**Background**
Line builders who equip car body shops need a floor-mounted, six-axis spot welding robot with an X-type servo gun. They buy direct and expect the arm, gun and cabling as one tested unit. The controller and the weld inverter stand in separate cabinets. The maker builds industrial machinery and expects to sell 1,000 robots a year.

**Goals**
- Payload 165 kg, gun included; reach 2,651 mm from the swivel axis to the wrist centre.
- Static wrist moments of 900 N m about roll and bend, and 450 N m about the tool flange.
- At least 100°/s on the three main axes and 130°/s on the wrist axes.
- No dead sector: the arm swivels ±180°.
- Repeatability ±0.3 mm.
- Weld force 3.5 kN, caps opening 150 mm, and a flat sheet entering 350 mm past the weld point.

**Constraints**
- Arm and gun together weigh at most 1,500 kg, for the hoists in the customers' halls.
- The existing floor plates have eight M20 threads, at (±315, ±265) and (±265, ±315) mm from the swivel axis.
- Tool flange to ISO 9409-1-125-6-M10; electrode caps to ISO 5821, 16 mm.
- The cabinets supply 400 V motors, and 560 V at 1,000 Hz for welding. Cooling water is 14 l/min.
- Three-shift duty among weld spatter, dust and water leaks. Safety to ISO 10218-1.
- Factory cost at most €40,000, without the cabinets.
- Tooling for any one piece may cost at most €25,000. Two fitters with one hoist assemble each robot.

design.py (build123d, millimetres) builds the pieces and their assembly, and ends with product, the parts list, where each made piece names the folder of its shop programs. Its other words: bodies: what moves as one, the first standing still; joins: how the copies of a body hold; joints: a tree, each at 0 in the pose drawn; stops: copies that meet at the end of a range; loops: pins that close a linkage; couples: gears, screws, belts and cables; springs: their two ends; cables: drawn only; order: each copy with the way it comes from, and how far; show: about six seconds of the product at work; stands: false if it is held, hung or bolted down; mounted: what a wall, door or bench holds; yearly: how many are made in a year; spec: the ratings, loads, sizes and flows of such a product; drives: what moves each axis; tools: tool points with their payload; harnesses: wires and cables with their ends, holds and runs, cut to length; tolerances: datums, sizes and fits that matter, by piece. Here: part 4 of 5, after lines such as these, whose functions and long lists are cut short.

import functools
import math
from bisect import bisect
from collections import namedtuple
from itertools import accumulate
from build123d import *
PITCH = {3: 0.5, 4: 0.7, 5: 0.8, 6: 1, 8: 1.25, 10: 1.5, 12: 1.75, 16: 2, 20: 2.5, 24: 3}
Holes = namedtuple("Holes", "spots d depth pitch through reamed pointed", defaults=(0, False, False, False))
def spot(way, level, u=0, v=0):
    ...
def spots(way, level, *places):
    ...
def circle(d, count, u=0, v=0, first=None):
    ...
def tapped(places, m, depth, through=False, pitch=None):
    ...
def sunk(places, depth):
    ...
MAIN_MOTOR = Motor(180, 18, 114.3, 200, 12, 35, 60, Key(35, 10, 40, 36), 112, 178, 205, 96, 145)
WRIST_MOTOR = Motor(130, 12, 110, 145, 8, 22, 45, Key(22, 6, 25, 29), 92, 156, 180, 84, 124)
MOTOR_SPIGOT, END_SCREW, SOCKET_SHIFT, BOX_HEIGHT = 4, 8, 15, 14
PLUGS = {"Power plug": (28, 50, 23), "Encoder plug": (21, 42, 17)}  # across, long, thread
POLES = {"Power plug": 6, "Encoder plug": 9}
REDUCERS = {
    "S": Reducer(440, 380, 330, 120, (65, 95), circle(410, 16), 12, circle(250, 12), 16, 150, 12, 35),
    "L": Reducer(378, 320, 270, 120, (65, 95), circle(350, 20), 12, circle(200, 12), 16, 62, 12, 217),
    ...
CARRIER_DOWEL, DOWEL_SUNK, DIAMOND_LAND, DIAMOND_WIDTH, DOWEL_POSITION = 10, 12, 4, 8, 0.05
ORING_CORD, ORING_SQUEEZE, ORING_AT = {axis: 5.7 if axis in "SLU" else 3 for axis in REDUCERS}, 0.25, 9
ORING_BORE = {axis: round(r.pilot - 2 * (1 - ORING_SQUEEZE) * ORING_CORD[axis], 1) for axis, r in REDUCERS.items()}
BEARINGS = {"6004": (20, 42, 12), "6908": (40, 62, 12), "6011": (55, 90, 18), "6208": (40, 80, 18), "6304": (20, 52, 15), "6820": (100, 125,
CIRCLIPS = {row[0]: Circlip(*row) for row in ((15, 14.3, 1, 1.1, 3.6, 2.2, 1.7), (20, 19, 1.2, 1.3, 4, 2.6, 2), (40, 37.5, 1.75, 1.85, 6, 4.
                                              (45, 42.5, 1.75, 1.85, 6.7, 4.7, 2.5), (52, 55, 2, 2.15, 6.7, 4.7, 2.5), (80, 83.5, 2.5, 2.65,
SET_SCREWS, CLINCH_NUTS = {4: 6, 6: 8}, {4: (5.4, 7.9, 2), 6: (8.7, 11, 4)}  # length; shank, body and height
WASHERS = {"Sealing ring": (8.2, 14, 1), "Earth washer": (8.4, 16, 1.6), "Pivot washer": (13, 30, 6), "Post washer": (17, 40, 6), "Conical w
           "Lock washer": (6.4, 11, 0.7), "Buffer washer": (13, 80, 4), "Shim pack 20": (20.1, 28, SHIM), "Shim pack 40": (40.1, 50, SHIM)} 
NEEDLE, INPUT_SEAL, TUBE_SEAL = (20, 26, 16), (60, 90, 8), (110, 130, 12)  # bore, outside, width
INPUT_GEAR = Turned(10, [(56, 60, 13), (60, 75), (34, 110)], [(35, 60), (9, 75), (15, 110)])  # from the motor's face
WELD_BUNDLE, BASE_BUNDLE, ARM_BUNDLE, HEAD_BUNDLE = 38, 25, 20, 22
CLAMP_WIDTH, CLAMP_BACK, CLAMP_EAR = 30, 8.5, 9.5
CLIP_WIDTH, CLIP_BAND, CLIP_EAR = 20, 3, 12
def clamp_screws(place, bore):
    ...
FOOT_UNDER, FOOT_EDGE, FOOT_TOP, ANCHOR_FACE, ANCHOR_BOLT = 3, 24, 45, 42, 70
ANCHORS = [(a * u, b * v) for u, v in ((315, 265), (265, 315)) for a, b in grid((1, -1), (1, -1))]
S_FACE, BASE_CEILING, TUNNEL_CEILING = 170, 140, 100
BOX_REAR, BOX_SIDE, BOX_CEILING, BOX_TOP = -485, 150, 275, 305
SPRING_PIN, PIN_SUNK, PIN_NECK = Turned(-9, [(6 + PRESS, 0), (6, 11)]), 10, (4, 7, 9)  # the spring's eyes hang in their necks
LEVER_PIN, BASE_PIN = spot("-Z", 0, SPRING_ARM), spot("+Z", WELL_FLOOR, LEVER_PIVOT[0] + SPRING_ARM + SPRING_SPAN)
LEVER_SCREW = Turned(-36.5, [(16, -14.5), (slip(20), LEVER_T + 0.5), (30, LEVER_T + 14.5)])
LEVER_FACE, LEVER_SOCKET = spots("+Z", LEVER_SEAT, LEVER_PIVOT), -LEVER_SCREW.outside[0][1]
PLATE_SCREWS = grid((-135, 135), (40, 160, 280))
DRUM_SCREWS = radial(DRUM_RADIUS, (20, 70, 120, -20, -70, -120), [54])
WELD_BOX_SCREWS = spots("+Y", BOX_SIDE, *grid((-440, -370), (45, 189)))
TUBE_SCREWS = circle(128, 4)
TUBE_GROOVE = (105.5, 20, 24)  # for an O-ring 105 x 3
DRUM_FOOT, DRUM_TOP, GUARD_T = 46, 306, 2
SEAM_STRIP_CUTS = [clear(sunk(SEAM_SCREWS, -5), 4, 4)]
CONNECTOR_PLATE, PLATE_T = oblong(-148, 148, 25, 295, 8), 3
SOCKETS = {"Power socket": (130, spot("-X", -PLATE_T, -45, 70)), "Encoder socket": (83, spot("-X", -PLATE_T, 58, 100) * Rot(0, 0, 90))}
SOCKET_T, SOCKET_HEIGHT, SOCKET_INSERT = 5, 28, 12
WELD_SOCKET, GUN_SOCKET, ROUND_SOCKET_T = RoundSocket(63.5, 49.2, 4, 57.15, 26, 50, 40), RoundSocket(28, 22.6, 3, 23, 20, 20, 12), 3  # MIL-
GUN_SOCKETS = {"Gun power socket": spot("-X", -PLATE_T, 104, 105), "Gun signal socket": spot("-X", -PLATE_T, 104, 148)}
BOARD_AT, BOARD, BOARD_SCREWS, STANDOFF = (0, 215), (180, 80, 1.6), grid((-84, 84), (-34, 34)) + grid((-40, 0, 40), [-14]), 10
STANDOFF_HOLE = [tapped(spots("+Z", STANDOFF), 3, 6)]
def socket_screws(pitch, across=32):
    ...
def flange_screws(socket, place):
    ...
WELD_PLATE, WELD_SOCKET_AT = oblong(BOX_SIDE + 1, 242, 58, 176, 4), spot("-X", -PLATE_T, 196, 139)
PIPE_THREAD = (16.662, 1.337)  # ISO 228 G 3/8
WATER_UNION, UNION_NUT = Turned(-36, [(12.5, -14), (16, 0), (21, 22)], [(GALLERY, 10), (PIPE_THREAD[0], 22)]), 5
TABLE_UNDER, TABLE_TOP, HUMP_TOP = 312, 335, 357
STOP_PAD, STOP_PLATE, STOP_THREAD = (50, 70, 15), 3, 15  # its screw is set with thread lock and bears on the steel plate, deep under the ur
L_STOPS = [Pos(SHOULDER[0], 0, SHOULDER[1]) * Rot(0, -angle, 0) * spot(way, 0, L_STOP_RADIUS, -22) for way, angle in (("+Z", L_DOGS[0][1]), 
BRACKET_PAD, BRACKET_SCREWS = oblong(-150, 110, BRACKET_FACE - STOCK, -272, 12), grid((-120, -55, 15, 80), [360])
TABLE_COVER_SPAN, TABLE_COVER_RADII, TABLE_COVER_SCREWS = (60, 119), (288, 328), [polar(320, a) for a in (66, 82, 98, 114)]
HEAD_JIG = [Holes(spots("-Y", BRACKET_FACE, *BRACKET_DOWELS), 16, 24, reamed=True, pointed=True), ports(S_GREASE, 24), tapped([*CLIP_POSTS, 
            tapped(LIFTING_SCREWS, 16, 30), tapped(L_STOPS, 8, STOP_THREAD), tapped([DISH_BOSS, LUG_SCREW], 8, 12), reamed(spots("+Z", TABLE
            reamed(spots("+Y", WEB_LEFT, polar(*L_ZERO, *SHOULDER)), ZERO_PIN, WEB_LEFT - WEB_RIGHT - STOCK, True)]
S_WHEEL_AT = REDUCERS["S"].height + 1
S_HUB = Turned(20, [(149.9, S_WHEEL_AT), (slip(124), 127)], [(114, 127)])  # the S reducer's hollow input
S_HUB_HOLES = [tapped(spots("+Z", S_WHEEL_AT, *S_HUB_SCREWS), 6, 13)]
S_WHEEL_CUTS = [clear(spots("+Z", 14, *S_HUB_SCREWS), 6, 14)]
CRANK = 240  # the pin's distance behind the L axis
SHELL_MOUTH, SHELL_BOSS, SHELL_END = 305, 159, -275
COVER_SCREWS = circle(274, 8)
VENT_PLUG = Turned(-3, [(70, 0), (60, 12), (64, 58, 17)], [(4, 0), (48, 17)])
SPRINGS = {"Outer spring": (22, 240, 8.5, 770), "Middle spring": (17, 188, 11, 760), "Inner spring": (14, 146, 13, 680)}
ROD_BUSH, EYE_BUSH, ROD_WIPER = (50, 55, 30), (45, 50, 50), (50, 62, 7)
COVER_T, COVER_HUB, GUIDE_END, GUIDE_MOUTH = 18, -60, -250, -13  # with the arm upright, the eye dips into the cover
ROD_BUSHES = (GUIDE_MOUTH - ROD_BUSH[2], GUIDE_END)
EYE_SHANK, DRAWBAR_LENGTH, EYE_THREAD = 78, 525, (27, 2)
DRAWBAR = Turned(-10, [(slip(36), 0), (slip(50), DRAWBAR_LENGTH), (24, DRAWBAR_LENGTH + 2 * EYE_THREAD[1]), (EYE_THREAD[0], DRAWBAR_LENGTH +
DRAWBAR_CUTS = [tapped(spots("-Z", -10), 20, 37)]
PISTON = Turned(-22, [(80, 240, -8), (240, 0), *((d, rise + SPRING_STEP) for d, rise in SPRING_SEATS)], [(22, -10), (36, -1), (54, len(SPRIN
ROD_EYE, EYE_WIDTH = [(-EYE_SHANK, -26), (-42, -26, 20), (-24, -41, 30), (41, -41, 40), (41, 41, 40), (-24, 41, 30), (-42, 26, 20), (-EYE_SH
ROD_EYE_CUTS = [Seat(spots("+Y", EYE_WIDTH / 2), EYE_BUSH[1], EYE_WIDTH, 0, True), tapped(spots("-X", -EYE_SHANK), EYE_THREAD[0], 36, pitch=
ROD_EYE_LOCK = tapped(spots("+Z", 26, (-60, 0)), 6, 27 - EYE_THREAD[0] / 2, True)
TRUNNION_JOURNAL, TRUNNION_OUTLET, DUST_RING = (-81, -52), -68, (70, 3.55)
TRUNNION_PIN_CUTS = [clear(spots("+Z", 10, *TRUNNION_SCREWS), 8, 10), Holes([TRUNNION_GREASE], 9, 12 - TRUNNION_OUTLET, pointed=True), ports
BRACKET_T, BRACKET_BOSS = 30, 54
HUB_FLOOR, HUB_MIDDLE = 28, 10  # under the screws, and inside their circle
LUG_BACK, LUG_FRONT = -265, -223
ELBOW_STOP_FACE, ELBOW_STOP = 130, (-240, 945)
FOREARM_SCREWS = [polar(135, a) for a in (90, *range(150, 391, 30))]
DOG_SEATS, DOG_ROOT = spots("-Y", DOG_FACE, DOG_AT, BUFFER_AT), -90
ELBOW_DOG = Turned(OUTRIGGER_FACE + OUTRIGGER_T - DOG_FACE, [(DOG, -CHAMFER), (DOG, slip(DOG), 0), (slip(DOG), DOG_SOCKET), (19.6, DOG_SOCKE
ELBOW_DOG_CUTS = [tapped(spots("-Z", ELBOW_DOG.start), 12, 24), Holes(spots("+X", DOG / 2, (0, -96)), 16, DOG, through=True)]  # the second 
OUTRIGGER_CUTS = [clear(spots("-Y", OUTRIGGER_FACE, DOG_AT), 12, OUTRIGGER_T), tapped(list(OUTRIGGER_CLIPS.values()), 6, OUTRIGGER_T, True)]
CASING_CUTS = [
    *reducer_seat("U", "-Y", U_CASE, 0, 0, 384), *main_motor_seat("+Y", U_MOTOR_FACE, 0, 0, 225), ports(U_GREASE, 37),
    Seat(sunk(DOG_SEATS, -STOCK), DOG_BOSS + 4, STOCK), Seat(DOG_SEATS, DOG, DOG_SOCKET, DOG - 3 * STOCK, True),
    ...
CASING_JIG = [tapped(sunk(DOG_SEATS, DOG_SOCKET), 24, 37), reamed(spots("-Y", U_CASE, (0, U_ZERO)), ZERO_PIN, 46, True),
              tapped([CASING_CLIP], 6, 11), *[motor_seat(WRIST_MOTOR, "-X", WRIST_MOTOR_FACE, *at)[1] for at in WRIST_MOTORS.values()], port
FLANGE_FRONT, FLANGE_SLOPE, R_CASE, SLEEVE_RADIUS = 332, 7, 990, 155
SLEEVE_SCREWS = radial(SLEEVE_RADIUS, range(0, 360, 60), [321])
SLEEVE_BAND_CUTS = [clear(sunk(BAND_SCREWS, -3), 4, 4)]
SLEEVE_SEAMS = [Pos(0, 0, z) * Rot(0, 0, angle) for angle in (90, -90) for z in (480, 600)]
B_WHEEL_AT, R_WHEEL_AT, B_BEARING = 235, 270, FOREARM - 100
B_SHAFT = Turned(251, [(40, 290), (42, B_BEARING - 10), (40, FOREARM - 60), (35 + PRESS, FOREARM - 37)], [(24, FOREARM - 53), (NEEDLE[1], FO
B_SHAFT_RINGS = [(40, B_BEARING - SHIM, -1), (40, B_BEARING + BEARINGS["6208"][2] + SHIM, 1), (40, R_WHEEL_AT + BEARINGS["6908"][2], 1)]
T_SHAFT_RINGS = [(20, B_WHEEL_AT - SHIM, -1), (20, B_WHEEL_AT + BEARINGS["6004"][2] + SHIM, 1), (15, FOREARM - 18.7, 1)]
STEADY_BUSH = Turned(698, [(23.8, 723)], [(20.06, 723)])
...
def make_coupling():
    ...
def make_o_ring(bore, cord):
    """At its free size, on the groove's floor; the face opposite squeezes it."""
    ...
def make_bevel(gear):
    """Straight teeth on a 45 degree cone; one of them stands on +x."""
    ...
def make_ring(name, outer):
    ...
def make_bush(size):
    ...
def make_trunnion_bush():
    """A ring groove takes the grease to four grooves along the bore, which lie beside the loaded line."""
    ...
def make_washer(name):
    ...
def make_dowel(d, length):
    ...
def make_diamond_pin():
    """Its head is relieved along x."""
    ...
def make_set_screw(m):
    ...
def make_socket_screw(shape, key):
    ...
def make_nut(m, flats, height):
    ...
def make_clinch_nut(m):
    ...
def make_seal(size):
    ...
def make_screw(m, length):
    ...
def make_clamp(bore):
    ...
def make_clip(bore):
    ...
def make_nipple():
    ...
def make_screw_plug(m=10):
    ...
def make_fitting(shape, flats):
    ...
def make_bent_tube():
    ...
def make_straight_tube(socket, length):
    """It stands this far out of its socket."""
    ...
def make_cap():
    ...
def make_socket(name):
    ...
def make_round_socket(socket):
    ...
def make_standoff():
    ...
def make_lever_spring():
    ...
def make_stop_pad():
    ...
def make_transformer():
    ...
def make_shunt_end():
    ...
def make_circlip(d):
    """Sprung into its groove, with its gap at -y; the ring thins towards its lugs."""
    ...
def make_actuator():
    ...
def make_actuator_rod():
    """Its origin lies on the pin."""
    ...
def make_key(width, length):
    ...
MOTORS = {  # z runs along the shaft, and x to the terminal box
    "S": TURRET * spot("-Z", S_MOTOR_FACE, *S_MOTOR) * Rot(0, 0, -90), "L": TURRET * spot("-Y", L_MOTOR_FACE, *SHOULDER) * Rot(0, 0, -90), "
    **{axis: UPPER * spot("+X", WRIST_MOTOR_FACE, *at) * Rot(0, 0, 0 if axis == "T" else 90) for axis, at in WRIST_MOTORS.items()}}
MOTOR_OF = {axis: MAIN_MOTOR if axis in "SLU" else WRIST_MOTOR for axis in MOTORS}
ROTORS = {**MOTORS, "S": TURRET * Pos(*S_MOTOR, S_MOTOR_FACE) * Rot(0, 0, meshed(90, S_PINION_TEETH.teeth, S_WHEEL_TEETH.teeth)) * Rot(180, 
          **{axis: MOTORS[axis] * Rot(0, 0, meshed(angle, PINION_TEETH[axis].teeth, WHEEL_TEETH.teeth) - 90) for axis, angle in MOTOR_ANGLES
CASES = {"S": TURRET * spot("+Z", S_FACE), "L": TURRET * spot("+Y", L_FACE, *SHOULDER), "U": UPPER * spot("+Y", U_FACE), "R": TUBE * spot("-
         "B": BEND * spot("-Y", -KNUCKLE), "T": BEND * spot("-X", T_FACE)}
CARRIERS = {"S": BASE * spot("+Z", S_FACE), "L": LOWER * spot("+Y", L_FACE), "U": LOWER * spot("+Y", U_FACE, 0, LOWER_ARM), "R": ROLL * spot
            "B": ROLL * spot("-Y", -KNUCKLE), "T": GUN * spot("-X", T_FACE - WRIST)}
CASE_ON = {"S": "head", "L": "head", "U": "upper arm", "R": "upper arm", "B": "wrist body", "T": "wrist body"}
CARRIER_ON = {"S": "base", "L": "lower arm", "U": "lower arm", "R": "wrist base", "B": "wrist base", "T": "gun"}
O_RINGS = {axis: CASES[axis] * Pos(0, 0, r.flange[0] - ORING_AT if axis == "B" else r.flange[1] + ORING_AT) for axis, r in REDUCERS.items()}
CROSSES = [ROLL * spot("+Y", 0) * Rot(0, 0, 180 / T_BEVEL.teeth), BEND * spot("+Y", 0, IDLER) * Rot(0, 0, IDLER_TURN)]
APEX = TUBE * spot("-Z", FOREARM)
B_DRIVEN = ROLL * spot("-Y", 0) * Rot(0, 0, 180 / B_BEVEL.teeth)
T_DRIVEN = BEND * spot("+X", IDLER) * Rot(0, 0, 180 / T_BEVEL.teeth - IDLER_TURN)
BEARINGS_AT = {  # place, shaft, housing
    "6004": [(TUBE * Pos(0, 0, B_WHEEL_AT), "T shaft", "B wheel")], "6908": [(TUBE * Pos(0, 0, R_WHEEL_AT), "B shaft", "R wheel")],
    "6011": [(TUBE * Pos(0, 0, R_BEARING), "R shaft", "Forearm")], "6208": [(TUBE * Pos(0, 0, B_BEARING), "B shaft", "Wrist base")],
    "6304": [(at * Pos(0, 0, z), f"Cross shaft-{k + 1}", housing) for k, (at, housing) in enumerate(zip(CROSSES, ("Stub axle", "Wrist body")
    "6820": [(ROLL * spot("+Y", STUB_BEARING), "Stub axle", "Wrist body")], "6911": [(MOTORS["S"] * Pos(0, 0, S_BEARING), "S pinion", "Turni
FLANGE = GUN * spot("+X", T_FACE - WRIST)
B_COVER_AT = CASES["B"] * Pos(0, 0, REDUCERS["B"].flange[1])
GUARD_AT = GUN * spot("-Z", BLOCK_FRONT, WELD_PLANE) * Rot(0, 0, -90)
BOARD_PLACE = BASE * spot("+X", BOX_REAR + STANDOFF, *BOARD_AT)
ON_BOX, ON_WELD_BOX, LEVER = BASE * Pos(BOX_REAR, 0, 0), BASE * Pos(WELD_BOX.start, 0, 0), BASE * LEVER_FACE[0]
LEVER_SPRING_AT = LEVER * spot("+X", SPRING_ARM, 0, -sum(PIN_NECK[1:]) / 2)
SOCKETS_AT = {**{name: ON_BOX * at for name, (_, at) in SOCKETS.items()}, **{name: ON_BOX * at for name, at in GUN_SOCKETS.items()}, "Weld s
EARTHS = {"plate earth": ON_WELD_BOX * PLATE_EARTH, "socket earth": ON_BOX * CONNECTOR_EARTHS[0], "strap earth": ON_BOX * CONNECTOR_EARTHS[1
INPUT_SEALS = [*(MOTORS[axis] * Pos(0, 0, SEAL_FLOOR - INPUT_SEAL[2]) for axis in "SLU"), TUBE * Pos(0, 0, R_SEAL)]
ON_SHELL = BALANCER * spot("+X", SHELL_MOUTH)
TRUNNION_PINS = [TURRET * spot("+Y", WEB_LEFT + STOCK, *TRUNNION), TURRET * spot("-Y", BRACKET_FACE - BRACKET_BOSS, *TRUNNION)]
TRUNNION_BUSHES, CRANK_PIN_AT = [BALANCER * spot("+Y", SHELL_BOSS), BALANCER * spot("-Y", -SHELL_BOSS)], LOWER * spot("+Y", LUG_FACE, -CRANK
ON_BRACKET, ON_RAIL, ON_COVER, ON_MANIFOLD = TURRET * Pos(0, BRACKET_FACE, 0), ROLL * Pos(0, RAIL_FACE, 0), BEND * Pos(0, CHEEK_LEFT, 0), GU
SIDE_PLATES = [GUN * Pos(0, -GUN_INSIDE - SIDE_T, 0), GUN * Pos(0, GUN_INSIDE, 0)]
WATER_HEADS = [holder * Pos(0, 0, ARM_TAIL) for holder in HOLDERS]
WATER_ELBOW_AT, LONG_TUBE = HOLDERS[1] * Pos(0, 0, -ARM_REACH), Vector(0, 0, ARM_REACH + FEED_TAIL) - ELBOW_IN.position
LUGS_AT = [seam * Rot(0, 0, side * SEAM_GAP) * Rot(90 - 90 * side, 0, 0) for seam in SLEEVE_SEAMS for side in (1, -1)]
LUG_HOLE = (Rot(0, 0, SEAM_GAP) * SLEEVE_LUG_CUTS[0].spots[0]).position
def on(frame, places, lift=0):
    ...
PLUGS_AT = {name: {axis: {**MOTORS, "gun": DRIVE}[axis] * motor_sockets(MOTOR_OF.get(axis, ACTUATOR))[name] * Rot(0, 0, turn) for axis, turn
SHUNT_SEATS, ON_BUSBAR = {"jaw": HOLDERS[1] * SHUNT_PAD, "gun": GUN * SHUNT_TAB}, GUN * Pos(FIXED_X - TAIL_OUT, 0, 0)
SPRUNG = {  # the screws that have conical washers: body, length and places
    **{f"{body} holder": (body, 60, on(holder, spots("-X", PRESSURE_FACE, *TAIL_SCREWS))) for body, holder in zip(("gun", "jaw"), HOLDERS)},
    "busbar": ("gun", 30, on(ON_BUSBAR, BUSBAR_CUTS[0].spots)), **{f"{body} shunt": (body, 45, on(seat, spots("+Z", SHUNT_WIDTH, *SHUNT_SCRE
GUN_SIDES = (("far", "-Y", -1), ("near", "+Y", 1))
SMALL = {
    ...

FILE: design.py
    "Spring pin": [("base", BASE * BASE_PIN), ("stop lever", LEVER * LEVER_PIN)],
    "Pivot washer": [("gun", GUN * spot(way, sign * (GUN_INSIDE + SIDE_T), *PIVOT)) for _, way, sign in GUN_SIDES],
    "Buffer washer": [("upper arm", UPPER * DOG_SEATS[1] * Pos(0, 0, -ELBOW_DOG.start))],

    "Post washer": [("gun", at) for at in on(GUN, spots("+X", POST_END + GUN_CAP_T, *POSTS))],
    "Bracket dowel": [("head", at) for at in on(TURRET, HEAD_JIG[0].spots, -HEAD_JIG[0].depth)],
    "Block dowel": [("gun", at) for pair in (BLOCK_DOWELS, CAP_DOWELS) for _, way, sign in GUN_SIDES for at in on(GUN, spots(way, sign * GUN_INSIDE, *pair), -16)],
    **{name: [(CARRIER_ON[axis], on(CARRIERS[axis], pin_seats(axis), -DOWEL_SUNK)[k]) for axis in "RBT"] for k, name in enumerate(("Carrier dowel", "Diamond pin"))},
    "Stop pad": [("lower arm", LOWER * spot("+X", ELBOW_STOP_FACE, *ELBOW_STOP)), *(("head", at) for at in on(TURRET, L_STOPS))],
    **{f"Shim pack {listed[0][0]}": [(body, TUBE * spot("-Z" if side > 0 else "+Z", face)) for _, face, side in listed[:2]] for body, listed in (("B shaft", B_SHAFT_RINGS), ("T rotor", T_SHAFT_RINGS))},
    "Sleeve lug": [("upper arm", TUBE * at) for at in LUGS_AT], "Nut M6": [("upper arm", TUBE * seam * spot("-Y", -LUG_HOLE.Y, LUG_HOLE.X)) for seam in SLEEVE_SEAMS],
    "Insulating sleeve": [(body, at) for body, holder in zip(("gun", "jaw"), HOLDERS) for at in on(holder, spots("-X", TAIL_IN, *TAIL_SCREWS))],
    "Conical washer": [(body, at) for body, _, seats in SPRUNG.values() for at in seats],
    "Key screw": [(body, holder * ARM_KEY[0]) for body, holder in zip(("gun", "jaw"), HOLDERS)],
    "Port ring": [("gun", at) for at in on(ON_MANIFOLD, spots("-X", (0.5 - ORING_SQUEEZE) * PORT_RING[1], *TRANSFORMER_PORTS))],
    "Arm plug": [("jaw", HOLDERS[1] * ARM_PLUG[0])],
    "Standoff": [("base", at) for at in on(BOARD_PLACE, spots("+Z", -STANDOFF, *BOARD_SCREWS))],
    **{name: list(zip(["head"] * 2 + ["upper arm"] * 4 + ["actuator"], PLUGS_AT[name].values())) for name in PLUGS}}
BORES = {"Weld clip": WELD_BUNDLE, "Arm clip": ARM_BUNDLE, "Head clip": HEAD_BUNDLE, "Weld clamp": WELD_BUNDLE, "Base clip": BASE_BUNDLE}


def over(washer):
    return [at * Pos(0, 0, WASHERS[washer][2]) for _, at in SMALL[washer]]


# Screws are of class 12.9 and go in with thread locker, which also seals those that reach grease. The reducers' are drawn to 65% of yield on degreased faces.
# The faces of the wrist motors, the forearm, the carriers and the wrist's covers are joined with liquid gasket; plugs and hose fittings take thread sealant.
Screws = namedtuple("Screws", "body m length places")
SCREWS = {
    **{f"{axis} case": Screws(CASE_ON[axis], r.case_m, length, on(CASES[axis], spots("-Z", r.flange[0], *r.case_bolts)))
       for axis, length in zip("SLURT", (50, 50, 50, 30, 25)) for r in [REDUCERS[axis]]},
    **{f"{axis} carrier": Screws(CARRIER_ON[axis], r.out_m, length, on(CARRIERS[axis], spots("-Z", -grip, *r.out_bolts)))
       for axis, grip, length in (("S", S_FACE - BASE_CEILING, 50), ("L", HUB_FLOOR, 50), ("U", HUB_FLOOR, 50), ("R", 19, 35), ("T", TOOL_WEB, 25)) for r in [REDUCERS[axis]]},
    "B carrier": Screws("wrist base", 8, 65, on(CARRIERS["B"], carrier_holes("B")[1].spots)),
    "B case": Screws("wrist body", 8, 35, on(B_COVER_AT, B_COVER_CUTS[1].spots)),
    **{f"{axis} motor": Screws("head" if axis in "SL" else "upper arm", m.screw, 35 if axis in "SLU" else 25, on(MOTORS[axis], spots("-Z", -m.flange, *circle(m.pcd, 4)))) for axis, m in MOTOR_OF.items()},
    **{f"{axis} pinion": Screws(f"{axis} rotor", END_SCREW, 30, [ROTORS[axis] * Pos(0, 0, MOTOR_OF[axis].reach + 15 + WASHERS["Sealing ring"][2] * (axis in "LU"))]) for axis in "LURB"},
    "cable tube": Screws("base", 6, 20, on(BASE, spots("-Z", BASE_CEILING - 8, *TUBE_SCREWS))),
    "drum": Screws("base", 6, 12, on(BASE, DRUM_SCREWS, GUARD_T)),
    "seam": Screws("base", 4, 8, on(BASE, SEAM_STRIP_CUTS[0].spots)),
    "connector plate": Screws("base", 6, 12, on(BASE, spots("-X", BOX_REAR - PLATE_T, *PLATE_SCREWS))),
    "sockets": Screws("base", 4, 10, [at for name, (pitch, _) in SOCKETS.items() for at in on(SOCKETS_AT[name], spots("+Z", SOCKET_T, *socket_screws(pitch)))]),
    "gun sockets": Screws("base", GUN_SOCKET.m, 6, [at for socket in GUN_SOCKETS.values() for at in on(ON_BOX, flange_screws(GUN_SOCKET, socket), ROUND_SOCKET_T)]),
    "weld socket": Screws("base", WELD_SOCKET.m, 10, on(ON_WELD_BOX, flange_screws(WELD_SOCKET, WELD_SOCKET_AT), ROUND_SOCKET_T)),
    **{name: Screws("base", 6, 12, [at]) for name, at in zip(EARTHS, over("Lock washer"))},
    "board": Screws("base", 3, 6, on(BOARD_PLACE, spots("+Z", BOARD[2], *BOARD_SCREWS))),
    "weld box": Screws("base", 6, 12, on(BASE, WELD_BOX_SCREWS, GUARD_T)),
    "S wheel": Screws("S wheel", 6, 25, on(CASES["S"] * Pos(0, 0, S_WHEEL_AT), S_WHEEL_CUTS[0].spots)),
    "table cover": Screws("head", 6, 12, on(TURRET, spots("+Z", TABLE_TOP + PLATE_T, *TABLE_COVER_SCREWS))),
    "bracket": Screws("head", 16, 50, on(ON_BRACKET, spots("-Y", 2 - BRACKET_T, *BRACKET_SCREWS))),
    "trunnions": Screws("head", 8, 25, [at for pin in TRUNNION_PINS for at in on(pin, TRUNNION_PIN_CUTS[0].spots)]),
    "balancer cover": Screws("balancer", 10, 40, on(BALANCER, spots("+X", SHELL_MOUTH + COVER_T, *COVER_SCREWS))),
    "piston": Screws("drawbar", 20, 45, on(BALANCER, spots("-X", PISTON_AT + PISTON.start))),
    "crank pin": Screws("lower arm", 16, 50, on(LOWER, spots("-Y", LUG_BACK + 10, (-CRANK, 0)))),
    **{f"Stop pad-{k + 1}": Screws(body, 8, 16, [at * Pos(0, 0, STOP_PLATE)]) for k, (body, at) in enumerate(SMALL["Stop pad"])},
    "outrigger": Screws("upper arm", 12, 25, on(UPPER, OUTRIGGER_CUTS[0].spots)), "buffer": Screws("upper arm", 12, 25, over("Buffer washer")),
    "earth": Screws("base", 8, 12, over("Earth washer")), "pivot": Screws("gun", 12, 25, over("Pivot washer")),
    "forearm": Screws("upper arm", 12, 40, on(TUBE, spots("+Z", FLANGE_FRONT, *FOREARM_SCREWS))),
    "sleeve": Screws("upper arm", 6, 12, on(TUBE, [SLEEVE_SCREWS[k] for k in (1, 2, 3, 5)], GUARD_T)),
    "sleeve band": Screws("upper arm", 4, 8, on(TUBE, SLEEVE_BAND_CUTS[0].spots)),
    "sleeve lugs": Screws("upper arm", 6, 40, [TUBE * seam * spot("+Y", LUG_HOLE.Y, LUG_HOLE.X) for seam in SLEEVE_SEAMS]),
    "cable rail": Screws("wrist base", 8, 20, on(ON_RAIL, RAIL_CUTS[0].spots)),
    "stub axle": Screws("wrist base", 6, 20, on(ROLL * spot("+Y", 0), STUB_AXLE_CUTS[1].spots)),
    "gear cover": Screws("wrist body", 6, 16, on(ON_COVER, GEAR_COVER_CUTS[0].spots)),
    "stirrup": Screws("wrist body", 6, 12, on(BEND, STIRRUP_CUTS[0].spots)),
    "shield": Screws("wrist body", 5, 10, on(BEND, spots("+Y", SHIELD_Y + SHIELD_T, *SHIELD_SCREWS))),
    "spacer": Screws("gun", 10, 25, on(GUN, spots("+X", 14, *TOOL_SCREWS))),
    "post tops": Screws("gun", 16, 30, on(GUN, spots("-X", 17, *POSTS))),
    "post feet": Screws("gun", 16, 60, over("Post washer")),
    **{f"{side} {what}": Screws("gun", m, 35, on(GUN, spots(way, sign * (GUN_INSIDE + SIDE_T), *places))) for side, way, sign in GUN_SIDES
       for what, m, places in (("cap", 10, GUN_CAP_SCREWS), ("transformer", 10, TRANSFORMER_SCREWS), ("block", 12, BLOCK_SCREWS))},
    **{name: Screws(body, 10, length, sunk(seats, -WASHERS["Conical washer"][2])) for name, (body, length, seats) in SPRUNG.items()},
    **{f"{body} pinch": Screws(body, 10, 40, on(holder, spots("+Y", 20, *PINCH_SCREWS))) for body, holder in zip(("gun", "jaw"), HOLDERS)},
    "guard": Screws("gun", 6, 12, on(GUARD_AT, GUARD_CUTS[0].spots)),
    "manifold": Screws("gun", 6, 40, on(ON_MANIFOLD, MANIFOLD_CUTS[0].spots)),
    **{f"{name}-{k + 1}": Screws(body, 6, 12, [at * Pos(0, 0, CLIP_BAND)]) if "clip" in name else Screws(body, 6, 65, clamp_screws(at * Pos(0, 0, bore + 2 * CLAMP_BACK), bore))
       for name, bore in BORES.items() for k, (body, at) in enumerate(SMALL[name])}}
KEYS = {"Key 5x16": [*((f"{axis} shaft", TUBE, key) for axis in "RB" for key in SHAFT_KEYS[axis]), *((body, at, CROSS_KEYS[1]) for body, at in zip(("cross shaft", "idler shaft"), CROSSES))],
        "Key 5x14": [("T rotor", TUBE, SHAFT_KEYS["T"][1]), *((body, at, CROSS_KEYS[0]) for body, at in zip(("cross shaft", "idler shaft"), CROSSES))],
        "Key 6x16": [("T rotor", TUBE, SHAFT_KEYS["T"][0])]}
SMALL.update({name: [(body, at * spot("+X", key_floor(key), 0, key.middle)) for body, at, key in keys] for name, keys in KEYS.items()})
SCREW_COPIES = {}
for group, screws in SCREWS.items():
    name = f"Screw M{screws.m}x{screws.length}"
    listed = SMALL.setdefault(name, [])
    SCREW_COPIES[group] = [f"{name}-{len(listed) + k + 1}" for k in range(len(screws.places))]
    listed += [(screws.body, at) for at in screws.places]


def places(name):
    return [at for _, at in SMALL[name]]


if __name__ == "__main__":
    assembly = Compound(children=[
        BASE * make_base(),  # Base-1
        *[at * make_screw(20, ANCHOR_BOLT) for at in on(BASE, spots("+Z", ANCHOR_FACE, *ANCHORS))],  # Anchor bolt
        BASE * Pos(0, 0, BASE_CEILING) * make_cable_tube(),  # Cable tube-1
        BASE * Pos(0, 0, BASE_CEILING + sum(TUBE_GROOVE[1:]) / 2) * make_o_ring(TUBE_GROOVE[0], 3),  # Tube O-ring-1
        BASE * make_left_drum(),  # Left drum-1
        BASE * make_right_drum(),  # Right drum-1
        BASE * make_seam_strip(),  # Seam strip-1
        ON_BOX * make_connector_plate(),  # Connector plate-1
        BOARD_PLACE * make_encoder_board(),  # Encoder board-1
        SOCKETS_AT["Power socket"] * make_socket("Power socket"),  # Power socket-1
        SOCKETS_AT["Encoder socket"] * make_socket("Encoder socket"),  # Encoder socket-1
        SOCKETS_AT["Gun power socket"] * make_round_socket(GUN_SOCKET),  # Gun power socket-1
        SOCKETS_AT["Gun signal socket"] * make_round_socket(GUN_SOCKET),  # Gun signal socket-1
        SOCKETS_AT["Weld socket"] * make_round_socket(WELD_SOCKET),  # Weld socket-1
        BASE * make_weld_box(),  # Weld box-1
        ON_WELD_BOX * make_weld_plate(),  # Weld plate-1
        LEVER * make_stop_lever(),  # Stop lever-1
        *[at * round_piece(SPRING_PIN, grooves=[PIN_NECK]) for at in places("Spring pin")],  # Spring pin
        LEVER_SPRING_AT * make_lever_spring(),  # Lever spring-1
        LEVER * make_socket_screw(LEVER_SCREW, 10),  # Lever screw-1
        TURRET * Pos(0, 0, TABLE_TOP) * make_table_cover(),  # Table cover-1
        TURRET * spot("-Z", 348) * make_seal(TUBE_SEAL),  # Tube seal-1
        *[at * make_seal(INPUT_SEAL) for at in INPUT_SEALS],  # Input seal
        *[MOTORS[axis] * make_stator(MAIN_MOTOR) for axis in "SLU"],  # Main stator
        *[ROTORS[axis] * make_rotor(MAIN_MOTOR) for axis in "SLU"],  # Main rotor
        *[MOTORS[axis] * make_brake(MAIN_MOTOR) for axis in "SLU"],  # Main brake
        *[MOTORS[axis] * make_encoder(MAIN_MOTOR) for axis in "SLU"],  # Main encoder
        *[MOTORS[axis] * make_stator(WRIST_MOTOR) for axis in "RBT"],  # Wrist stator
        *[ROTORS[axis] * make_rotor(WRIST_MOTOR) for axis in "RBT"],  # Wrist rotor
        *[MOTORS[axis] * make_brake(WRIST_MOTOR) for axis in "RBT"],  # Wrist brake
        *[MOTORS[axis] * make_encoder(WRIST_MOTOR) for axis in "RBT"],  # Wrist encoder
        CASES["S"] * make_reducer_case("S"),  # S case-1
        CARRIERS["S"] * make_reducer_carrier("S"),  # S carrier-1
        O_RINGS["S"] * make_o_ring(ORING_BORE["S"], ORING_CORD["S"]),  # S O-ring-1
        CASES["L"] * make_reducer_case("L"),  # L case-1
        CARRIERS["L"] * make_reducer_carrier("L"),  # L carrier-1
        O_RINGS["L"] * make_o_ring(ORING_BORE["L"], ORING_CORD["L"]),  # L O-ring-1
        CASES["U"] * make_reducer_case("U"),  # U case-1
        CARRIERS["U"] * make_reducer_carrier("U"),  # U carrier-1
        O_RINGS["U"] * make_o_ring(ORING_BORE["U"], ORING_CORD["U"]),  # U O-ring-1
        CASES["R"] * make_reducer_case("R"),  # R case-1
        CARRIERS["R"] * make_reducer_carrier("R"),  # R carrier-1
        O_RINGS["R"] * make_o_ring(ORING_BORE["R"], ORING_CORD["R"]),  # R O-ring-1
        CASES["B"] * make_reducer_case("B"),  # B case-1
        CARRIERS["B"] * make_reducer_carrier("B"),  # B carrier-1
        O_RINGS["B"] * make_o_ring(ORING_BORE["B"], ORING_CORD["B"]),  # B O-ring-1
        CASES["T"] * make_reducer_case("T"),  # T case-1
        CARRIERS["T"] * make_reducer_carrier("T"),  # T carrier-1
        O_RINGS["T"] * make_o_ring(ORING_BORE["T"], ORING_CORD["T"]),  # T O-ring-1
        CASES["S"] * round_piece(S_HUB, S_HUB_HOLES),  # S input-1
        ROTORS["L"] * gear_piece(INPUT_GEAR, None, MAIN_MOTOR.key, blind=True),  # L input-1
        ROTORS["U"] * gear_piece(INPUT_GEAR, None, MAIN_MOTOR.key, blind=True),  # U input-1
        TUBE * make_r_input(),  # R input-1
        B_DRIVEN * make_input_shaft(B_INPUT, B_INPUT_KEY),  # B input-1
        T_DRIVEN * make_input_shaft(T_INPUT, CROSS_KEYS[0]),  # T input-1
        CASES["S"] * Pos(0, 0, S_WHEEL_AT) * make_s_wheel(),  # S wheel-1
        ROTORS["S"] * make_s_pinion(),  # S pinion-1
        ON_BRACKET * make_balancer_bracket(),  # Balancer bracket-1
        *[at * make_trunnion_pin() for at in TRUNNION_PINS],  # Trunnion pin
        BALANCER * make_balancer_shell(),  # Balancer shell-1
        *[at * make_trunnion_bush() for at in TRUNNION_BUSHES],  # Trunnion bush
        *[at * make_o_ring(*DUST_RING) for at in places("Dust ring")],  # Dust ring
        BALANCER * spot("+X", SHELL_END) * round_piece(VENT_PLUG),  # Vent plug-1
        ON_SHELL * make_balancer_cover(),  # Balancer cover-1
        ON_SHELL * make_guide_tube(),  # Guide tube-1
        *[ON_SHELL * Pos(0, 0, z) * make_bush(ROD_BUSH) for z in ROD_BUSHES],  # Rod bush
        ON_SHELL * Pos(0, 0, GUIDE_MOUTH) * make_seal(ROD_WIPER),  # Rod wiper-1
        BALANCER * spot("+X", PISTON_AT) * make_drawbar(),  # Drawbar-1
        BALANCER * spot("+X", PISTON_AT) * make_piston(),  # Piston-1
        BALANCER * spot("+X", SPRING_SPANS["Outer spring"][0]) * make_outer_spring(),  # Outer spring-1
        BALANCER * spot("+X", SPRING_SPANS["Middle spring"][0]) * make_middle_spring(),  # Middle spring-1
        BALANCER * spot("+X", SPRING_SPANS["Inner spring"][0]) * make_inner_spring(),  # Inner spring-1
        BALANCER * Pos(CRANK_AT.length, 0, 0) * make_rod_eye(),  # Rod eye-1
        BALANCER * spot("+Y", -EYE_WIDTH / 2, CRANK_AT.length) * make_bush(EYE_BUSH),  # Eye bush-1
        LOWER * make_lower_arm(),  # Lower arm-1
        CRANK_PIN_AT * make_crank_pin(),  # Crank pin-1
        *[at * make_stop_pad() for at in places("Stop pad")],  # Stop pad
        UPPER * make_elbow_casing(),  # Elbow casing-1
        *[at * Rot(180, 0, 0) * make_elbow_dog() for at in on(UPPER, DOG_SEATS)],  # Elbow dog
        UPPER * DOG_SEATS[1] * make_elbow_buffer(),  # Elbow buffer-1
        UPPER * make_outrigger(),  # Outrigger-1
        TUBE * make_forearm(),  # Forearm-1
        TUBE * make_left_sleeve(),  # Left sleeve-1
        TUBE * make_right_sleeve(),  # Right sleeve-1
        TUBE * make_sleeve_band(),  # Sleeve band-1
        *[at * make_sleeve_lug() for at in places("Sleeve lug")],  # Sleeve lug
        TUBE * make_r_shaft(),  # R shaft-1
        TUBE * make_b_shaft(),  # B shaft-1
        TUBE * make_t_shaft(),  # T shaft-1
        TUBE * round_piece(STEADY_BUSH),  # Steady bush-1
        TUBE * Pos(0, 0, R_WHEEL_AT) * make_r_wheel(),  # R wheel-1
        TUBE * Pos(0, 0, B_WHEEL_AT) * make_b_wheel(),  # B wheel-1
        ROTORS["R"] * make_r_pinion(),  # R pinion-1
        ROTORS["B"] * make_b_pinion(),  # B pinion-1
        ROTORS["T"] * make_coupling(),  # Coupling-1
        TUBE * spot("-Z", B_SHAFT.inside[-1][-1]) * make_bush(NEEDLE),  # Needle bearing-1
        *[at * make_ring("6004", False) for at, *_ in BEARINGS_AT["6004"]],  # Bearing 6004 inner
        *[at * make_ring("6004", True) for at, *_ in BEARINGS_AT["6004"]],  # Bearing 6004 outer
        *[at * make_ring("6908", False) for at, *_ in BEARINGS_AT["6908"]],  # Bearing 6908 inner
        *[at * make_ring("6908", True) for at, *_ in BEARINGS_AT["6908"]],  # Bearing 6908 outer
        *[at * make_ring("6011", False) for at, *_ in BEARINGS_AT["6011"]],  # Bearing 6011 inner
        *[at * make_ring("6011", True) for at, *_ in BEARINGS_AT["6011"]],  # Bearing 6011 outer

        *[at * make_ring("6208", False) for at, *_ in BEARINGS_AT["6208"]],  # Bearing 6208 inner
        *[at * make_ring("6208", True) for at, *_ in BEARINGS_AT["6208"]],  # Bearing 6208 outer
        *[at * make_ring("6304", False) for at, *_ in BEARINGS_AT["6304"]],  # Bearing 6304 inner
        *[at * make_ring("6304", True) for at, *_ in BEARINGS_AT["6304"]],  # Bearing 6304 outer
        *[at * make_ring("6820", False) for at, *_ in BEARINGS_AT["6820"]],  # Bearing 6820 inner
        *[at * make_ring("6820", True) for at, *_ in BEARINGS_AT["6820"]],  # Bearing 6820 outer
        *[at * make_ring("6911", False) for at, *_ in BEARINGS_AT["6911"]],  # Bearing 6911 inner
        *[at * make_ring("6911", True) for at, *_ in BEARINGS_AT["6911"]],  # Bearing 6911 outer
        *[at * make_bevel(B_BEVEL) for at in (APEX, B_DRIVEN)],  # B bevel
        *[at * make_bevel(T_BEVEL) for at in (APEX, *CROSSES, T_DRIVEN)],  # T bevel
        ROLL * make_wrist_base(),  # Wrist base-1
        ON_RAIL * make_cable_rail(),  # Cable rail-1
        ROLL * spot("+Y", 0) * make_stub_axle(),  # Stub axle-1
        *[at * make_cross_shaft() for at in CROSSES],  # Cross shaft
        *[at * make_cross_gear() for at in CROSSES],  # Cross gear
        BEND * make_wrist_body(),  # Wrist body-1
        TURRET * make_turning_head(),  # Turning head-1
        B_COVER_AT * make_b_cover(),  # B cover-1
        ON_COVER * make_gear_cover(),  # Gear cover-1
        BEND * make_stirrup(),  # Stirrup-1
        BEND * Pos(0, SHIELD_Y, 0) * make_shield(),  # Shield-1
        FLANGE * make_tool_flange(),  # Tool flange-1
        GUN * spot("+X", -10, *TOOL_DOWEL) * make_dowel(10, 20),  # Dowel-1
        GUN * spot("+X", 0) * make_spacer_flange(),  # Spacer flange-1
        *[at * make_spacer_post() for at in on(GUN, spots("+X", 0, *POSTS))],  # Spacer post
        GUN * make_gun_cap(),  # Gun cap-1
        *[at * make_side_plate() for at in SIDE_PLATES],  # Side plate
        *[at * spot("+Y", 0, *ACTUATOR_PIVOT) * make_bush(ACTUATOR_BUSH) for at in SIDE_PLATES],  # Actuator bush
        GUN * make_arm_block(),  # Arm block-1
        GUARD_AT * make_spatter_guard(),  # Spatter guard-1
        GUN * make_transformer(),  # Transformer-1
        GUN * TRANSFORMER_SOCKET * round_piece(WELD_PLUG),  # Weld plug-1
        ON_BUSBAR * make_busbar(),  # Busbar-1
        *[at * make_shunt_end() for at in SHUNT_SEATS.values()],  # Shunt end
        ON_MANIFOLD * make_manifold(),  # Manifold-1
        GUN * spot("+Y", 0, *PIVOT) * make_pivot_pin(),  # Pivot pin-1
        JAW * make_rocker(),  # Rocker-1
        *[JAW * spot(way, 0, *PIVOT) * make_pivot_bush() for way in ("-Y", "+Y")],  # Pivot bush
        JAW * spot("+Y", -ROCKER_T / 2, *ROD_PIN) * make_bush(PIN_BUSH),  # Pin bush-1
        DRIVE * make_actuator(),  # Actuator-1
        CLEVIS * make_actuator_rod(),  # Actuator rod-1
        CLEVIS * CLEVIS_HOLES[0].spots[0] * round_piece(CLEVIS_PIN),  # Clevis pin-1
        *[at * make_arm_holder() for at in HOLDERS],  # Arm holder
        *[at * Pos(TAIL_IN, 0, 0) * make_insulating_plate() for at in HOLDERS],  # Insulating plate
        *[at * make_insulating_pad() for at in HOLDERS],  # Insulating pad
        *[at * make_pressure_plate() for at in HOLDERS],  # Pressure plate
        HOLDERS[0] * make_fixed_arm(),  # Fixed arm-1
        HOLDERS[1] * make_moving_arm(),  # Moving arm-1
        HOLDERS[0] * SHANK_SEATS["Short shank"] * make_short_shank(),  # Short shank-1
        HOLDERS[1] * SHANK_SEATS["Long shank"] * make_long_shank(),  # Long shank-1
        *[at * spot("+X", ARM_SPREAD - CAP_LENGTH, 0, -ARM_REACH) * make_cap() for at in HOLDERS],  # Electrode cap
        *[at * make_water_head() for at in WATER_HEADS],  # Water head
        HOLDERS[0] * make_bent_tube(),  # Fixed water tube-1
        WATER_ELBOW_AT * make_water_elbow(),  # Water elbow-1
        WATER_ELBOW_AT * Plane(ELBOW_IN.position, z_dir=LONG_TUBE).location * make_straight_tube(ELBOW_SOCKETS[0], LONG_TUBE.Z),  # Moving water tube-1
        WATER_ELBOW_AT * ELBOW_OUT * make_straight_tube(ELBOW_SOCKETS[1], FEED_TIP - ELBOW_OUT.position.X),  # Shank water tube-1
        *[at * make_clip(WELD_BUNDLE) for at in places("Weld clip")],  # Weld clip
        *[at * make_clip(ARM_BUNDLE) for at in places("Arm clip")],  # Arm clip
        *[at * make_clip(HEAD_BUNDLE) for at in places("Head clip")],  # Head clip
        *[at * make_clamp(WELD_BUNDLE) for at in places("Weld clamp")],  # Weld clamp
        *[at * make_clip(BASE_BUNDLE) for at in places("Base clip")],  # Base clip
        *[at * make_nipple() for at in places("Grease nipple")],  # Grease nipple
        *[at * make_screw_plug() for at in places("Grease plug")],  # Grease plug
        *[at * make_screw_plug(14) for at in places("Arm plug")],  # Arm plug
        *[at * make_fitting(FITTINGS["Hose fitting"], 14) for at in places("Hose fitting")],  # Hose fitting
        *[at * make_fitting(FITTINGS["Supply fitting"], 22) for at in places("Supply fitting")],  # Supply fitting
        *[at * make_fitting(WATER_UNION, 22) for at in places("Water union")],  # Water union
        *[at * make_nut(16, 22, UNION_NUT) for at in places("Union nut")],  # Union nut
        *[at * make_nut(6, 10, 5.2) for at in places("Nut M6")],  # Nut M6
        *[at * round_piece(SCREW_SLEEVE) for at in places("Insulating sleeve")],  # Insulating sleeve
        *[at * make_socket_screw(KEY_SCREW, 5) for at in places("Key screw")],  # Key screw
        *[at * make_standoff() for at in places("Standoff")],  # Standoff
        *[at * make_plug("Power plug") for at in places("Power plug")],  # Power plug
        *[at * make_plug("Encoder plug") for at in places("Encoder plug")],  # Encoder plug
        *[at * make_circlip(15) for at in places("Circlip 15")],  # Circlip 15
        *[at * make_circlip(20) for at in places("Circlip 20")],  # Circlip 20
        *[at * make_circlip(40) for at in places("Circlip 40")],  # Circlip 40
        *[at * make_circlip(42) for at in places("Circlip 42")],  # Circlip 42
        *[at * make_circlip(45) for at in places("Circlip 45")],  # Circlip 45
        *[at * make_circlip(52) for at in places("Circlip 52")],  # Circlip 52
        *[at * make_circlip(80) for at in places("Circlip 80")],  # Circlip 80
        *[at * make_circlip(90) for at in places("Circlip 90")],  # Circlip 90
        *[at * make_set_screw(4) for at in places("Set screw M4")],  # Set screw M4
        *[at * make_set_screw(6) for at in places("Set screw M6")],  # Set screw M6
        *[at * make_clinch_nut(4) for at in places("Clinch nut M4")],  # Clinch nut M4
        *[at * make_clinch_nut(6) for at in places("Clinch nut M6")],  # Clinch nut M6
        *[at * make_washer("Sealing ring") for at in places("Sealing ring")],  # Sealing ring
        *[at * make_washer("Earth washer") for at in places("Earth washer")],  # Earth washer
        *[at * make_washer("Lock washer") for at in places("Lock washer")],  # Lock washer
        *[at * make_washer("Pivot washer") for at in places("Pivot washer")],  # Pivot washer
        *[at * make_washer("Buffer washer") for at in places("Buffer washer")],  # Buffer washer
        *[at * make_washer("Post washer") for at in places("Post washer")],  # Post washer
        *[at * make_washer("Conical washer") for at in places("Conical washer")],  # Conical washer
        *[at * make_washer("Shim pack 20") for at in places("Shim pack 20")],  # Shim pack 20
        *[at * make_washer("Shim pack 40") for at in places("Shim pack 40")],  # Shim pack 40
        *[at * make_dowel(CARRIER_DOWEL, 2 * DOWEL_SUNK) for at in places("Carrier dowel")],  # Carrier dowel
        *[at * make_diamond_pin() for at in places("Diamond pin")],  # Diamond pin
        *[at * make_dowel(16, 50) for at in places("Bracket dowel")],  # Bracket dowel
        *[at * make_dowel(12, 30) for at in places("Block dowel")],  # Block dowel
        *[at * make_o_ring(*PORT_RING) for at in places("Port ring")],  # Port ring
        *[at * make_key(5, 14) for at in places("Key 5x14")],  # Key 5x14
        *[at * make_key(5, 16) for at in places("Key 5x16")],  # Key 5x16
        *[at * make_key(6, 16) for at in places("Key 6x16")],  # Key 6x16
        *[at * make_screw(3, 6) for at in places("Screw M3x6")],  # Screw M3x6
        *[at * make_screw(4, 8) for at in places("Screw M4x8")],  # Screw M4x8
        *[at * make_screw(4, 10) for at in places("Screw M4x10")],  # Screw M4x10
        *[at * make_screw(5, 10) for at in places("Screw M5x10")],  # Screw M5x10
        *[at * make_screw(6, 12) for at in places("Screw M6x12")],  # Screw M6x12
        *[at * make_screw(6, 16) for at in places("Screw M6x16")],  # Screw M6x16
        *[at * make_screw(6, 20) for at in places("Screw M6x20")],  # Screw M6x20
        *[at * make_screw(6, 25) for at in places("Screw M6x25")],  # Screw M6x25
        *[at * make_screw(6, 30) for at in places("Screw M6x30")],  # Screw M6x30
        *[at * make_screw(6, 40) for at in places("Screw M6x40")],  # Screw M6x40
        *[at * make_screw(6, 65) for at in places("Screw M6x65")],  # Screw M6x65
        *[at * make_screw(8, 12) for at in places("Screw M8x12")],  # Screw M8x12
        *[at * make_screw(8, 16) for at in places("Screw M8x16")],  # Screw M8x16
        *[at * make_screw(8, 20) for at in places("Screw M8x20")],  # Screw M8x20
        *[at * make_screw(8, 25) for at in places("Screw M8x25")],  # Screw M8x25
        *[at * make_screw(8, 30) for at in places("Screw M8x30")],  # Screw M8x30
        *[at * make_screw(8, 35) for at in places("Screw M8x35")],  # Screw M8x35
        *[at * make_screw(8, 65) for at in places("Screw M8x65")],  # Screw M8x65
        *[at * make_screw(10, 25) for at in places("Screw M10x25")],  # Screw M10x25
        *[at * make_screw(10, 30) for at in places("Screw M10x30")],  # Screw M10x30
        *[at * make_screw(10, 35) for at in places("Screw M10x35")],  # Screw M10x35
        *[at * make_screw(10, 40) for at in places("Screw M10x40")],  # Screw M10x40
        *[at * make_screw(10, 45) for at in places("Screw M10x45")],  # Screw M10x45
        *[at * make_screw(10, 60) for at in places("Screw M10x60")],  # Screw M10x60
        *[at * make_screw(12, 25) for at in places("Screw M12x25")],  # Screw M12x25
        *[at * make_screw(12, 35) for at in places("Screw M12x35")],  # Screw M12x35
        *[at * make_screw(12, 40) for at in places("Screw M12x40")],  # Screw M12x40
        *[at * make_screw(12, 50) for at in places("Screw M12x50")],  # Screw M12x50
        *[at * make_screw(16, 30) for at in places("Screw M16x30")],  # Screw M16x30
        *[at * make_screw(16, 50) for at in places("Screw M16x50")],  # Screw M16x50
        *[at * make_screw(16, 60) for at in places("Screw M16x60")],  # Screw M16x60
        *[at * make_screw(20, 45) for at in places("Screw M20x45")],  # Screw M20x45
    ])

# ---------------------------------------------------------------- Pieces
BLUE, GREY, DARK, BLACK = "#1874f0 paint", "#b9bcbf paint", "#8b8b88 paint", "#141414 paint"
IRON, DUCTILE, SHEET, STEEL, GEAR_STEEL, ALLOY = "cast iron", "ductile iron", "steel DC01", "steel C45", "alloy steel 42CrMo4", "aluminium 6061-T6"
MADE = [
    (IRON, BLUE, ["Base", "Balancer shell"]),
    (DUCTILE, BLUE, ["Turning head", "Lower arm", "Elbow casing", "Balancer bracket", "Wrist base", "Wrist body"]),
    ("aluminium A356", BLUE, ["Forearm"]),
    (SHEET, DARK, ["Left drum", "Right drum"]),
    (SHEET, "#3a342c paint", ["Seam strip", "Weld box", "Weld plate"]),
    (SHEET, BLUE, ["Connector plate", "Table cover"]),
    (SHEET, GREY, ["Left sleeve", "Right sleeve", "Sleeve band"]),
    (ALLOY, GREY, ["Shield"]),
    ("mild steel S235", GREY, ["Sleeve lug"]),
    ("mild steel S235", BLACK, ["Spatter guard", "Outrigger"]),
    ("mild steel S235", BLUE, ["Stirrup", "Gear cover"]),
    (GEAR_STEEL, BLUE, ["Cable rail"]),
    (GEAR_STEEL, "blackened steel", ["Elbow dog"]),
    (STEEL, "steel", ["Cable tube", "Stub axle", "Piston", "Guide tube"]),
    (STEEL, BLUE, ["Rod eye", "Trunnion pin"]),
    (STEEL, "chrome", ["Drawbar"]),
    (STEEL, "zinc steel", ["Tool flange", "Stop lever", "Pressure plate"]),
    (STEEL, "blackened steel", ["Spacer flange", "Spacer post"]),
    (GEAR_STEEL, "steel", ["S wheel", "S pinion", "R wheel", "B wheel", "R pinion", "B pinion", "Cross gear", "Cross shaft", "R shaft", "B shaft", "Crank pin", "Pivot pin"]),
    ("hardened shaft steel", "steel", ["T shaft"]),
    ("spring steel", "blackened steel", SPRINGS),
    ("phenolic laminate", "brown plastic", ["Pivot bush", "Insulating plate", "Insulating pad"]),
    (ALLOY, BLUE, ["B cover", "Balancer cover"]),
    (ALLOY, "aluminium", ["Gun cap", "Side plate", "Arm block"]),
    ("aluminium 7075-T6", "aluminium", ["Rocker"]),
    ("brass CC754S", "brass", ["Arm holder"]),
    ("brass C360", "brass", ["Water head", "Manifold", "Water elbow"]),
    ("copper", "copper", ["Fixed arm", "Moving arm", "Long shank", "Short shank", "Busbar"]),  # arms and shanks are aged CuCrZr, which yields at 350 MPa and bears 171
    ("FR4", "green plastic", ["Encoder board"]),
    ("rubber PU", "#e6c84a plastic", ["Elbow buffer"])]


def xyz(frame, *offset):
    return [round(v, 3) for v in (frame * Pos(*offset or (0, 0, 0))).position]


def heading(frame, *way):
    return [round(v, 6) for v in (frame * Pos(*way or (0, 0, 1))).position - frame.position]


def threads(cuts):
    return [{"male": False, "d": cut.d, "pitch": cut.pitch, "from": xyz(at), "to": xyz(at, 0, 0, -cut.depth)} for cut in cuts if isinstance(cut, Holes) and cut.pitch for at in cut.spots]


def stud(d, pitch, start, end, frame=Location()):
    return [{"male": True, "d": d, "pitch": pitch, "from": xyz(frame, 0, 0, start), "to": xyz(frame, 0, 0, end)}]


def socket_threads(motor):
    return [thread for name, at in motor_sockets(motor).items() for thread in stud(PLUGS[name][2], 1, 0, 8, at)]


def bought(name, grams, finish="steel", material="steel", **more):
    return {"bought": name, "grams": grams, "finish": finish, "material": material, **more}


MOTOR_NAMES = {"Main": "AC servo motor 400 V 4.5 kW, 28 N m at 1500 rpm, top speed 4000, with shaft seal, 24 V brake and absolute encoder",
               "Wrist": "AC servo motor 400 V 1.5 kW, 9.5 N m at 1500 rpm, top speed 4000, with shaft seal, 24 V brake and absolute encoder"}
MOTOR_GRAMS = {"Main": (12500, 4800, 4200, 500), "Wrist": (4600, 1700, 1700, 300)}
REDUCER_GRAMS = {"S": (30000, 42000, 5000), "L": (24000, 39000, 1200), "U": (16000, 27000, 1200), "R": (4500, 6500, 560), "B": (7000, 4500, 850), "T": (2600, 3500, 200)}
pieces = {name: {"folder": name.lower().replace(" ", "_"), "material": material, "finish": finish} for material, finish, names in MADE for name in names}
pieces["Drawbar"]["threads"] = stud(*EYE_THREAD, *(z for _, z in DRAWBAR.outside[-2:])) + threads(DRAWBAR_CUTS)
pieces["Rod eye"]["threads"] = threads([*ROD_EYE_CUTS, ROD_EYE_LOCK])
pieces["Elbow dog"]["threads"] = stud(24, 3, *(z for _, z in ELBOW_DOG.outside[-2:])) + threads(ELBOW_DOG_CUTS)
pieces["Elbow casing"]["threads"] = threads(CASING_CUTS + CASING_JIG)
pieces["Fixed arm"]["threads"], pieces["Moving arm"]["threads"] = threads(FIXED_ARM_CUTS), threads(MOVING_ARM_CUTS + MOVING_ARM_JIG)
for name, shank in SHANKS.items():
    pieces[name]["threads"] = stud(*SHANK_THREAD, shank.start, shank.outside[0][1])
for size, motor in (("Main", MAIN_MOTOR), ("Wrist", WRIST_MOTOR)):
    for unit, grams, finish, tapped_in in zip(("stator", "rotor", "brake", "encoder"), MOTOR_GRAMS[size], (BLACK, "steel", BLACK, "black plastic"),
                                              ([], threads([tapped(spots("+Z", motor.reach), END_SCREW, 18)]), socket_threads(motor), [])):
        pieces[f"{size} {unit}"] = bought(MOTOR_NAMES[size], grams, finish, threads=tapped_in)
for axis, r in REDUCERS.items():
    for unit, grams, tapped_in in zip(("case", "carrier", "input"), REDUCER_GRAMS[axis], ([], carrier_holes(axis), S_HUB_HOLES * (axis == "S"))):
        pieces[f"{axis} {unit}"] = bought(f"cycloidal reducer {r.d} mm, ratio {r.ratio}, with main bearings and output seal", grams, BLUE if unit == "case" else "steel", threads=threads(tapped_in))
    pieces[f"{axis} O-ring"] = bought(f"O-ring {math.floor(ORING_BORE[axis] / 5) * 5} x {ORING_CORD[axis]}, NBR", round(r.pilot * ORING_CORD[axis] ** 2 / 330), "black rubber", "rubber NBR")
for name, (bore, outside, width) in BEARINGS.items():  # the 6304 are open, so that grease reaches the mitre gears and the T reducer; the 6911 runs in the S gears' grease
    for ring, share in (("inner", 0.0014), ("outer", 0.0028)):
        pieces[f"Bearing {name} {ring}"] = bought(f"ball bearing {name}{'-2RS' * (name not in ('6304', '6911'))}, {bore} x {outside} x {width}", round(share * (outside ** 2 - bore ** 2) * width))
ACTUATOR_NAME = "servo gun actuator 400 V 1.5 kW, roller screw, 16 kN, stroke 67, with brake and encoder"
pieces.update({
    **{name: {"bought": name.replace("Screw", "ISO4762")} for name in SMALL if name.startswith("Screw")},
    **{name: bought(f"parallel key DIN 6885 A {key.width} x {key.width} x {key.length}", round(0.007 * key.width ** 2 * key.length, 1)) for name, keys in KEYS.items() for key in [keys[0][2]]},
    **{name: bought(f"P-clip {bore} mm, rubber-lined steel, M6", 35, "zinc steel") if "clip" in name else bought(f"split cable clamp {bore} mm, aluminium", 200, "aluminium", "aluminium") for name, bore in BORES.items()},
    **{name: bought(f"angled M{thread} plug, {POLES[name]} poles, keyed", 4 * d, "black plastic", "zinc", threads=threads([tapped(spots("-Z", 0), thread, 9, pitch=1)])) for name, (d, _, thread) in PLUGS.items()},
    "Anchor bolt": {"bought": f"ISO4762 M20x{ANCHOR_BOLT}"},  # into the cell's floor plate
    "Dowel": {"bought": "ISO2338 10x20"}, "Bracket dowel": {"bought": "ISO2338 16x50"}, "Block dowel": {"bought": "ISO2338 12x30"},
    "Carrier dowel": bought("hardened dowel pin ISO 8734 10 m6 x 24", 15), "Diamond pin": bought("hardened diamond locating pin, shank 10 m6 x 12, head 9.94 x 12", 12),
    "Nut M6": {"bought": "ISO4032 M6"},
    "Key screw": bought("set screw with dog point ISO 4028 M10 x 25", 10, "blackened steel", threads=stud(10, PITCH[10], 0, KEY_SCREW.outside[-1][1])),
    "Spring pin": bought("grooved pin with neck DIN 1469 C 6 x 20", 4, "zinc steel"),
    "Lever spring": bought("extension spring 1.2 x 10 x 49 with two eyes, 26 coils, 1.2 N/mm, initial tension 7 N", 7, "zinc steel", "spring steel"),
    "Lever screw": bought("shoulder screw 20 x 40, M16", 200, "zinc steel", threads=stud(16, PITCH[16], -LEVER_SOCKET, LEVER_SCREW.start)),
    "Conical washer": bought("conical spring washer DIN 6796 10.5 x 23 x 2.5, flat at 22 kN", 6.5, "blackened steel", "spring steel"),
    "Shim pack 20": bought("pack of shim rings DIN 988 20 x 28, 0.1 to 0.5 thick", 2.4), "Shim pack 40": bought("pack of shim rings DIN 988 40 x 50, 0.1 to 0.5 thick", 5.5),
    **{f"Set screw M{m}": {"bought": f"ISO4026 M{m}x{length}"} for m, length in SET_SCREWS.items()},
    **{f"Clinch nut M{m}": {"bought": f"CLINCH M{m}"} for m in CLINCH_NUTS},
    **{f"Circlip {d}": bought(f"{'shaft circlip DIN 471' if c.groove < d else 'bore circlip DIN 472'} {d} x {c.t}, groove {c.groove} x {c.slot}", round(0.02 * d * c.width * c.t, 1), "blackened steel", "spring steel")
       for d, c in CIRCLIPS.items()},
    "Earth washer": {"bought": "ISO7089 M8"}, "Pivot washer": bought("thick washer DIN 7349 13 x 30 x 6", 27, "zinc steel"), "Post washer": bought("thick washer DIN 7349 17 x 40 x 6", 48, "zinc steel"),
    "Buffer washer": bought("large washer 13 x 80 x 4", 154, "zinc steel"),
    "Lock washer": bought("serrated lock washer DIN 6798 A 6.4 x 11 x 0.7", 0.4, "zinc steel", "spring steel"),
    "Sealing ring": bought("copper sealing ring DIN 7603 A 8 x 14 x 1", 0.9, "copper", "copper"),
    "Tube O-ring": bought("O-ring 105 x 3, NBR", 3, "black rubber", "rubber NBR"), "Port ring": bought("O-ring 8 x 2, NBR", 0.12, "black rubber", "rubber NBR"),
    "Power socket": bought("heavy-duty panel socket 24 B, six modules of 6 poles, 690 V: three of 40 A, three of 16 A; in a frame with a leading earth contact", 450, "aluminium", "aluminium"),
    "Encoder socket": bought("heavy-duty panel socket 10 B, 42 poles, 10 A", 220, "aluminium", "aluminium"),
    "Gun power socket": bought("M23 flange socket, 5 poles and an earth pole bonded to its shell, 28 A, 630 V", 60, "zinc steel", "zinc"),
    "Gun signal socket": bought("M23 flange socket, signal coding, 9 poles", 55, "zinc steel", "zinc"),
    "Weld socket": bought("sealed flange socket MIL-DTL-5015 36-3: 3 poles of size 0 for 150 A, 3 of size 12, 900 V", 350, "aluminium", "aluminium"),
    "Weld plug": bought("sealed straight plug MIL-DTL-5015 36-3: 3 poles of size 0 for 150 A, 3 of size 12, 900 V", 400, "aluminium", "aluminium",
                        threads=threads([tapped(spots("-Z", PLUG_THREAD[2]), PLUG_THREAD[0], -PLUG_THREAD[2], pitch=PLUG_THREAD[1])])),
    "Standoff": bought("hexagon standoff M3 x 10, male-female, stud 3 long", 2, "brass", "brass", threads=stud(3, 0.5, 0, -PLATE_T) + threads(STANDOFF_HOLE)),
    "Tube seal": bought("rotary shaft seal 110 x 130 x 12, NBR", 70, "black rubber", "rubber NBR"),
    "Input seal": bought("rotary shaft seal 60 x 90 x 8, FKM", 45, "black rubber", "rubber FKM"),
    "Needle bearing": bought("drawn cup needle bearing HK2016, 20 x 26 x 16", 16),
    "Trunnion bush": bought("flanged bronze bush 50 x 56 x 28, with grease grooves", 140, "bronze", "bronze"), "Dust ring": bought("O-ring 69 x 3.55, NBR", 2.8, "black rubber", "rubber NBR"),
    "Rod bush": bought("wrapped composite bush 50 x 55 x 30", 90, "bronze", "bronze"),
    "Rod wiper": bought("rod wiper 50 x 62 x 7, NBR in a steel case", 15, "black rubber", "rubber NBR"),
    "Actuator bush": bought("wrapped composite bush 22 x 25 x 15", 13, "bronze", "bronze"),
    "Steady bush": bought("oil-filled sintered bronze bush 20 x 24 x 25", 22, "bronze", "bronze"),
    "Insulating sleeve": bought("insulating sleeve for M10, 12 x 30, glass-epoxy", 1.4, "brown plastic", "phenolic laminate"),
    "Eye bush": bought("wrapped composite bush 45 x 50 x 50", 140, "bronze", "bronze"),
    "Pin bush": bought("insulating fibre-wound bush 20 x 23 x 50", 10, "black plastic", "phenolic laminate"),
    "Vent plug": bought("vented blanking grommet 60", 30, "black rubber", "rubber NBR"),
    "Stop pad": bought("urethane stop pad 50 x 70 x 15 on a steel plate", 120, "#e6c84a plastic", "steel"),
    "B bevel": bought("case-hardened mitre gear, module 3, 22 teeth, bore 35", 340, threads=threads([BEVEL_LOCKS[B_BEVEL]])),
    "T bevel": bought("case-hardened mitre gear, module 2.5, 20 teeth, bore 15", 145, threads=threads([BEVEL_LOCKS[T_BEVEL]])),
    "Grease nipple": bought("grease nipple M10x1, DIN 71412 A", 8, "zinc steel", threads=stud(10, 1, 0, -5.5)),
    "Grease plug": bought("screw plug M10x1, DIN 908", 7, "zinc steel", threads=stud(10, 1, 0, -8)),
    "Arm plug": bought("screw plug M14x1.5, DIN 908, brass", 15, "brass", "brass", threads=stud(14, 1.5, 0, -8)),
    "Hose fitting": bought("push-on fitting M10x1 for hose 10 x 7", 14, "brass", "brass", threads=stud(10, 1, 0, -6)),
    "Supply fitting": bought("push-on fitting M16x1.5 for hose 16 x 12", 55, "brass", "brass", threads=stud(16, 1.5, 0, FITTINGS["Supply fitting"].start)),
    "Water union": bought("bulkhead union M16x1.5 for hose 16 x 12, with G 3/8 socket", 65, "brass", "brass",
                          threads=threads([tapped(spots("+Z", WATER_UNION.outside[-1][1]), PIPE_THREAD[0], 10, pitch=PIPE_THREAD[1])]) + stud(16, 1.5, 0, WATER_UNION.outside[0][1])),
    "Union nut": bought("thin nut M16x1.5, brass", 9, "brass", "brass", threads=threads([tapped(spots("+Z", UNION_NUT), 16, UNION_NUT, pitch=1.5)])),
    "Coupling": bought("steel bellows coupling 30 N m, keyed bores 22 and 20", 350, threads=threads([COUPLING_LOCK])),
    "Transformer": bought("welding transformer 90 kVA, 1000 Hz, 560 V, water-cooled, with rectifier, thermal switch and an earthing resistor on its secondary", 30000, "#d8d8dc paint",
                          threads=threads(TRANSFORMER_HOLES) + stud(*PLUG_THREAD, 0, TRANSFORMER_SOCKET)),
    "Shunt end": bought("pressed end of a round copper braid shunt, 500 mm2, in a silicone-glass sleeve", 245, "copper", "copper"),
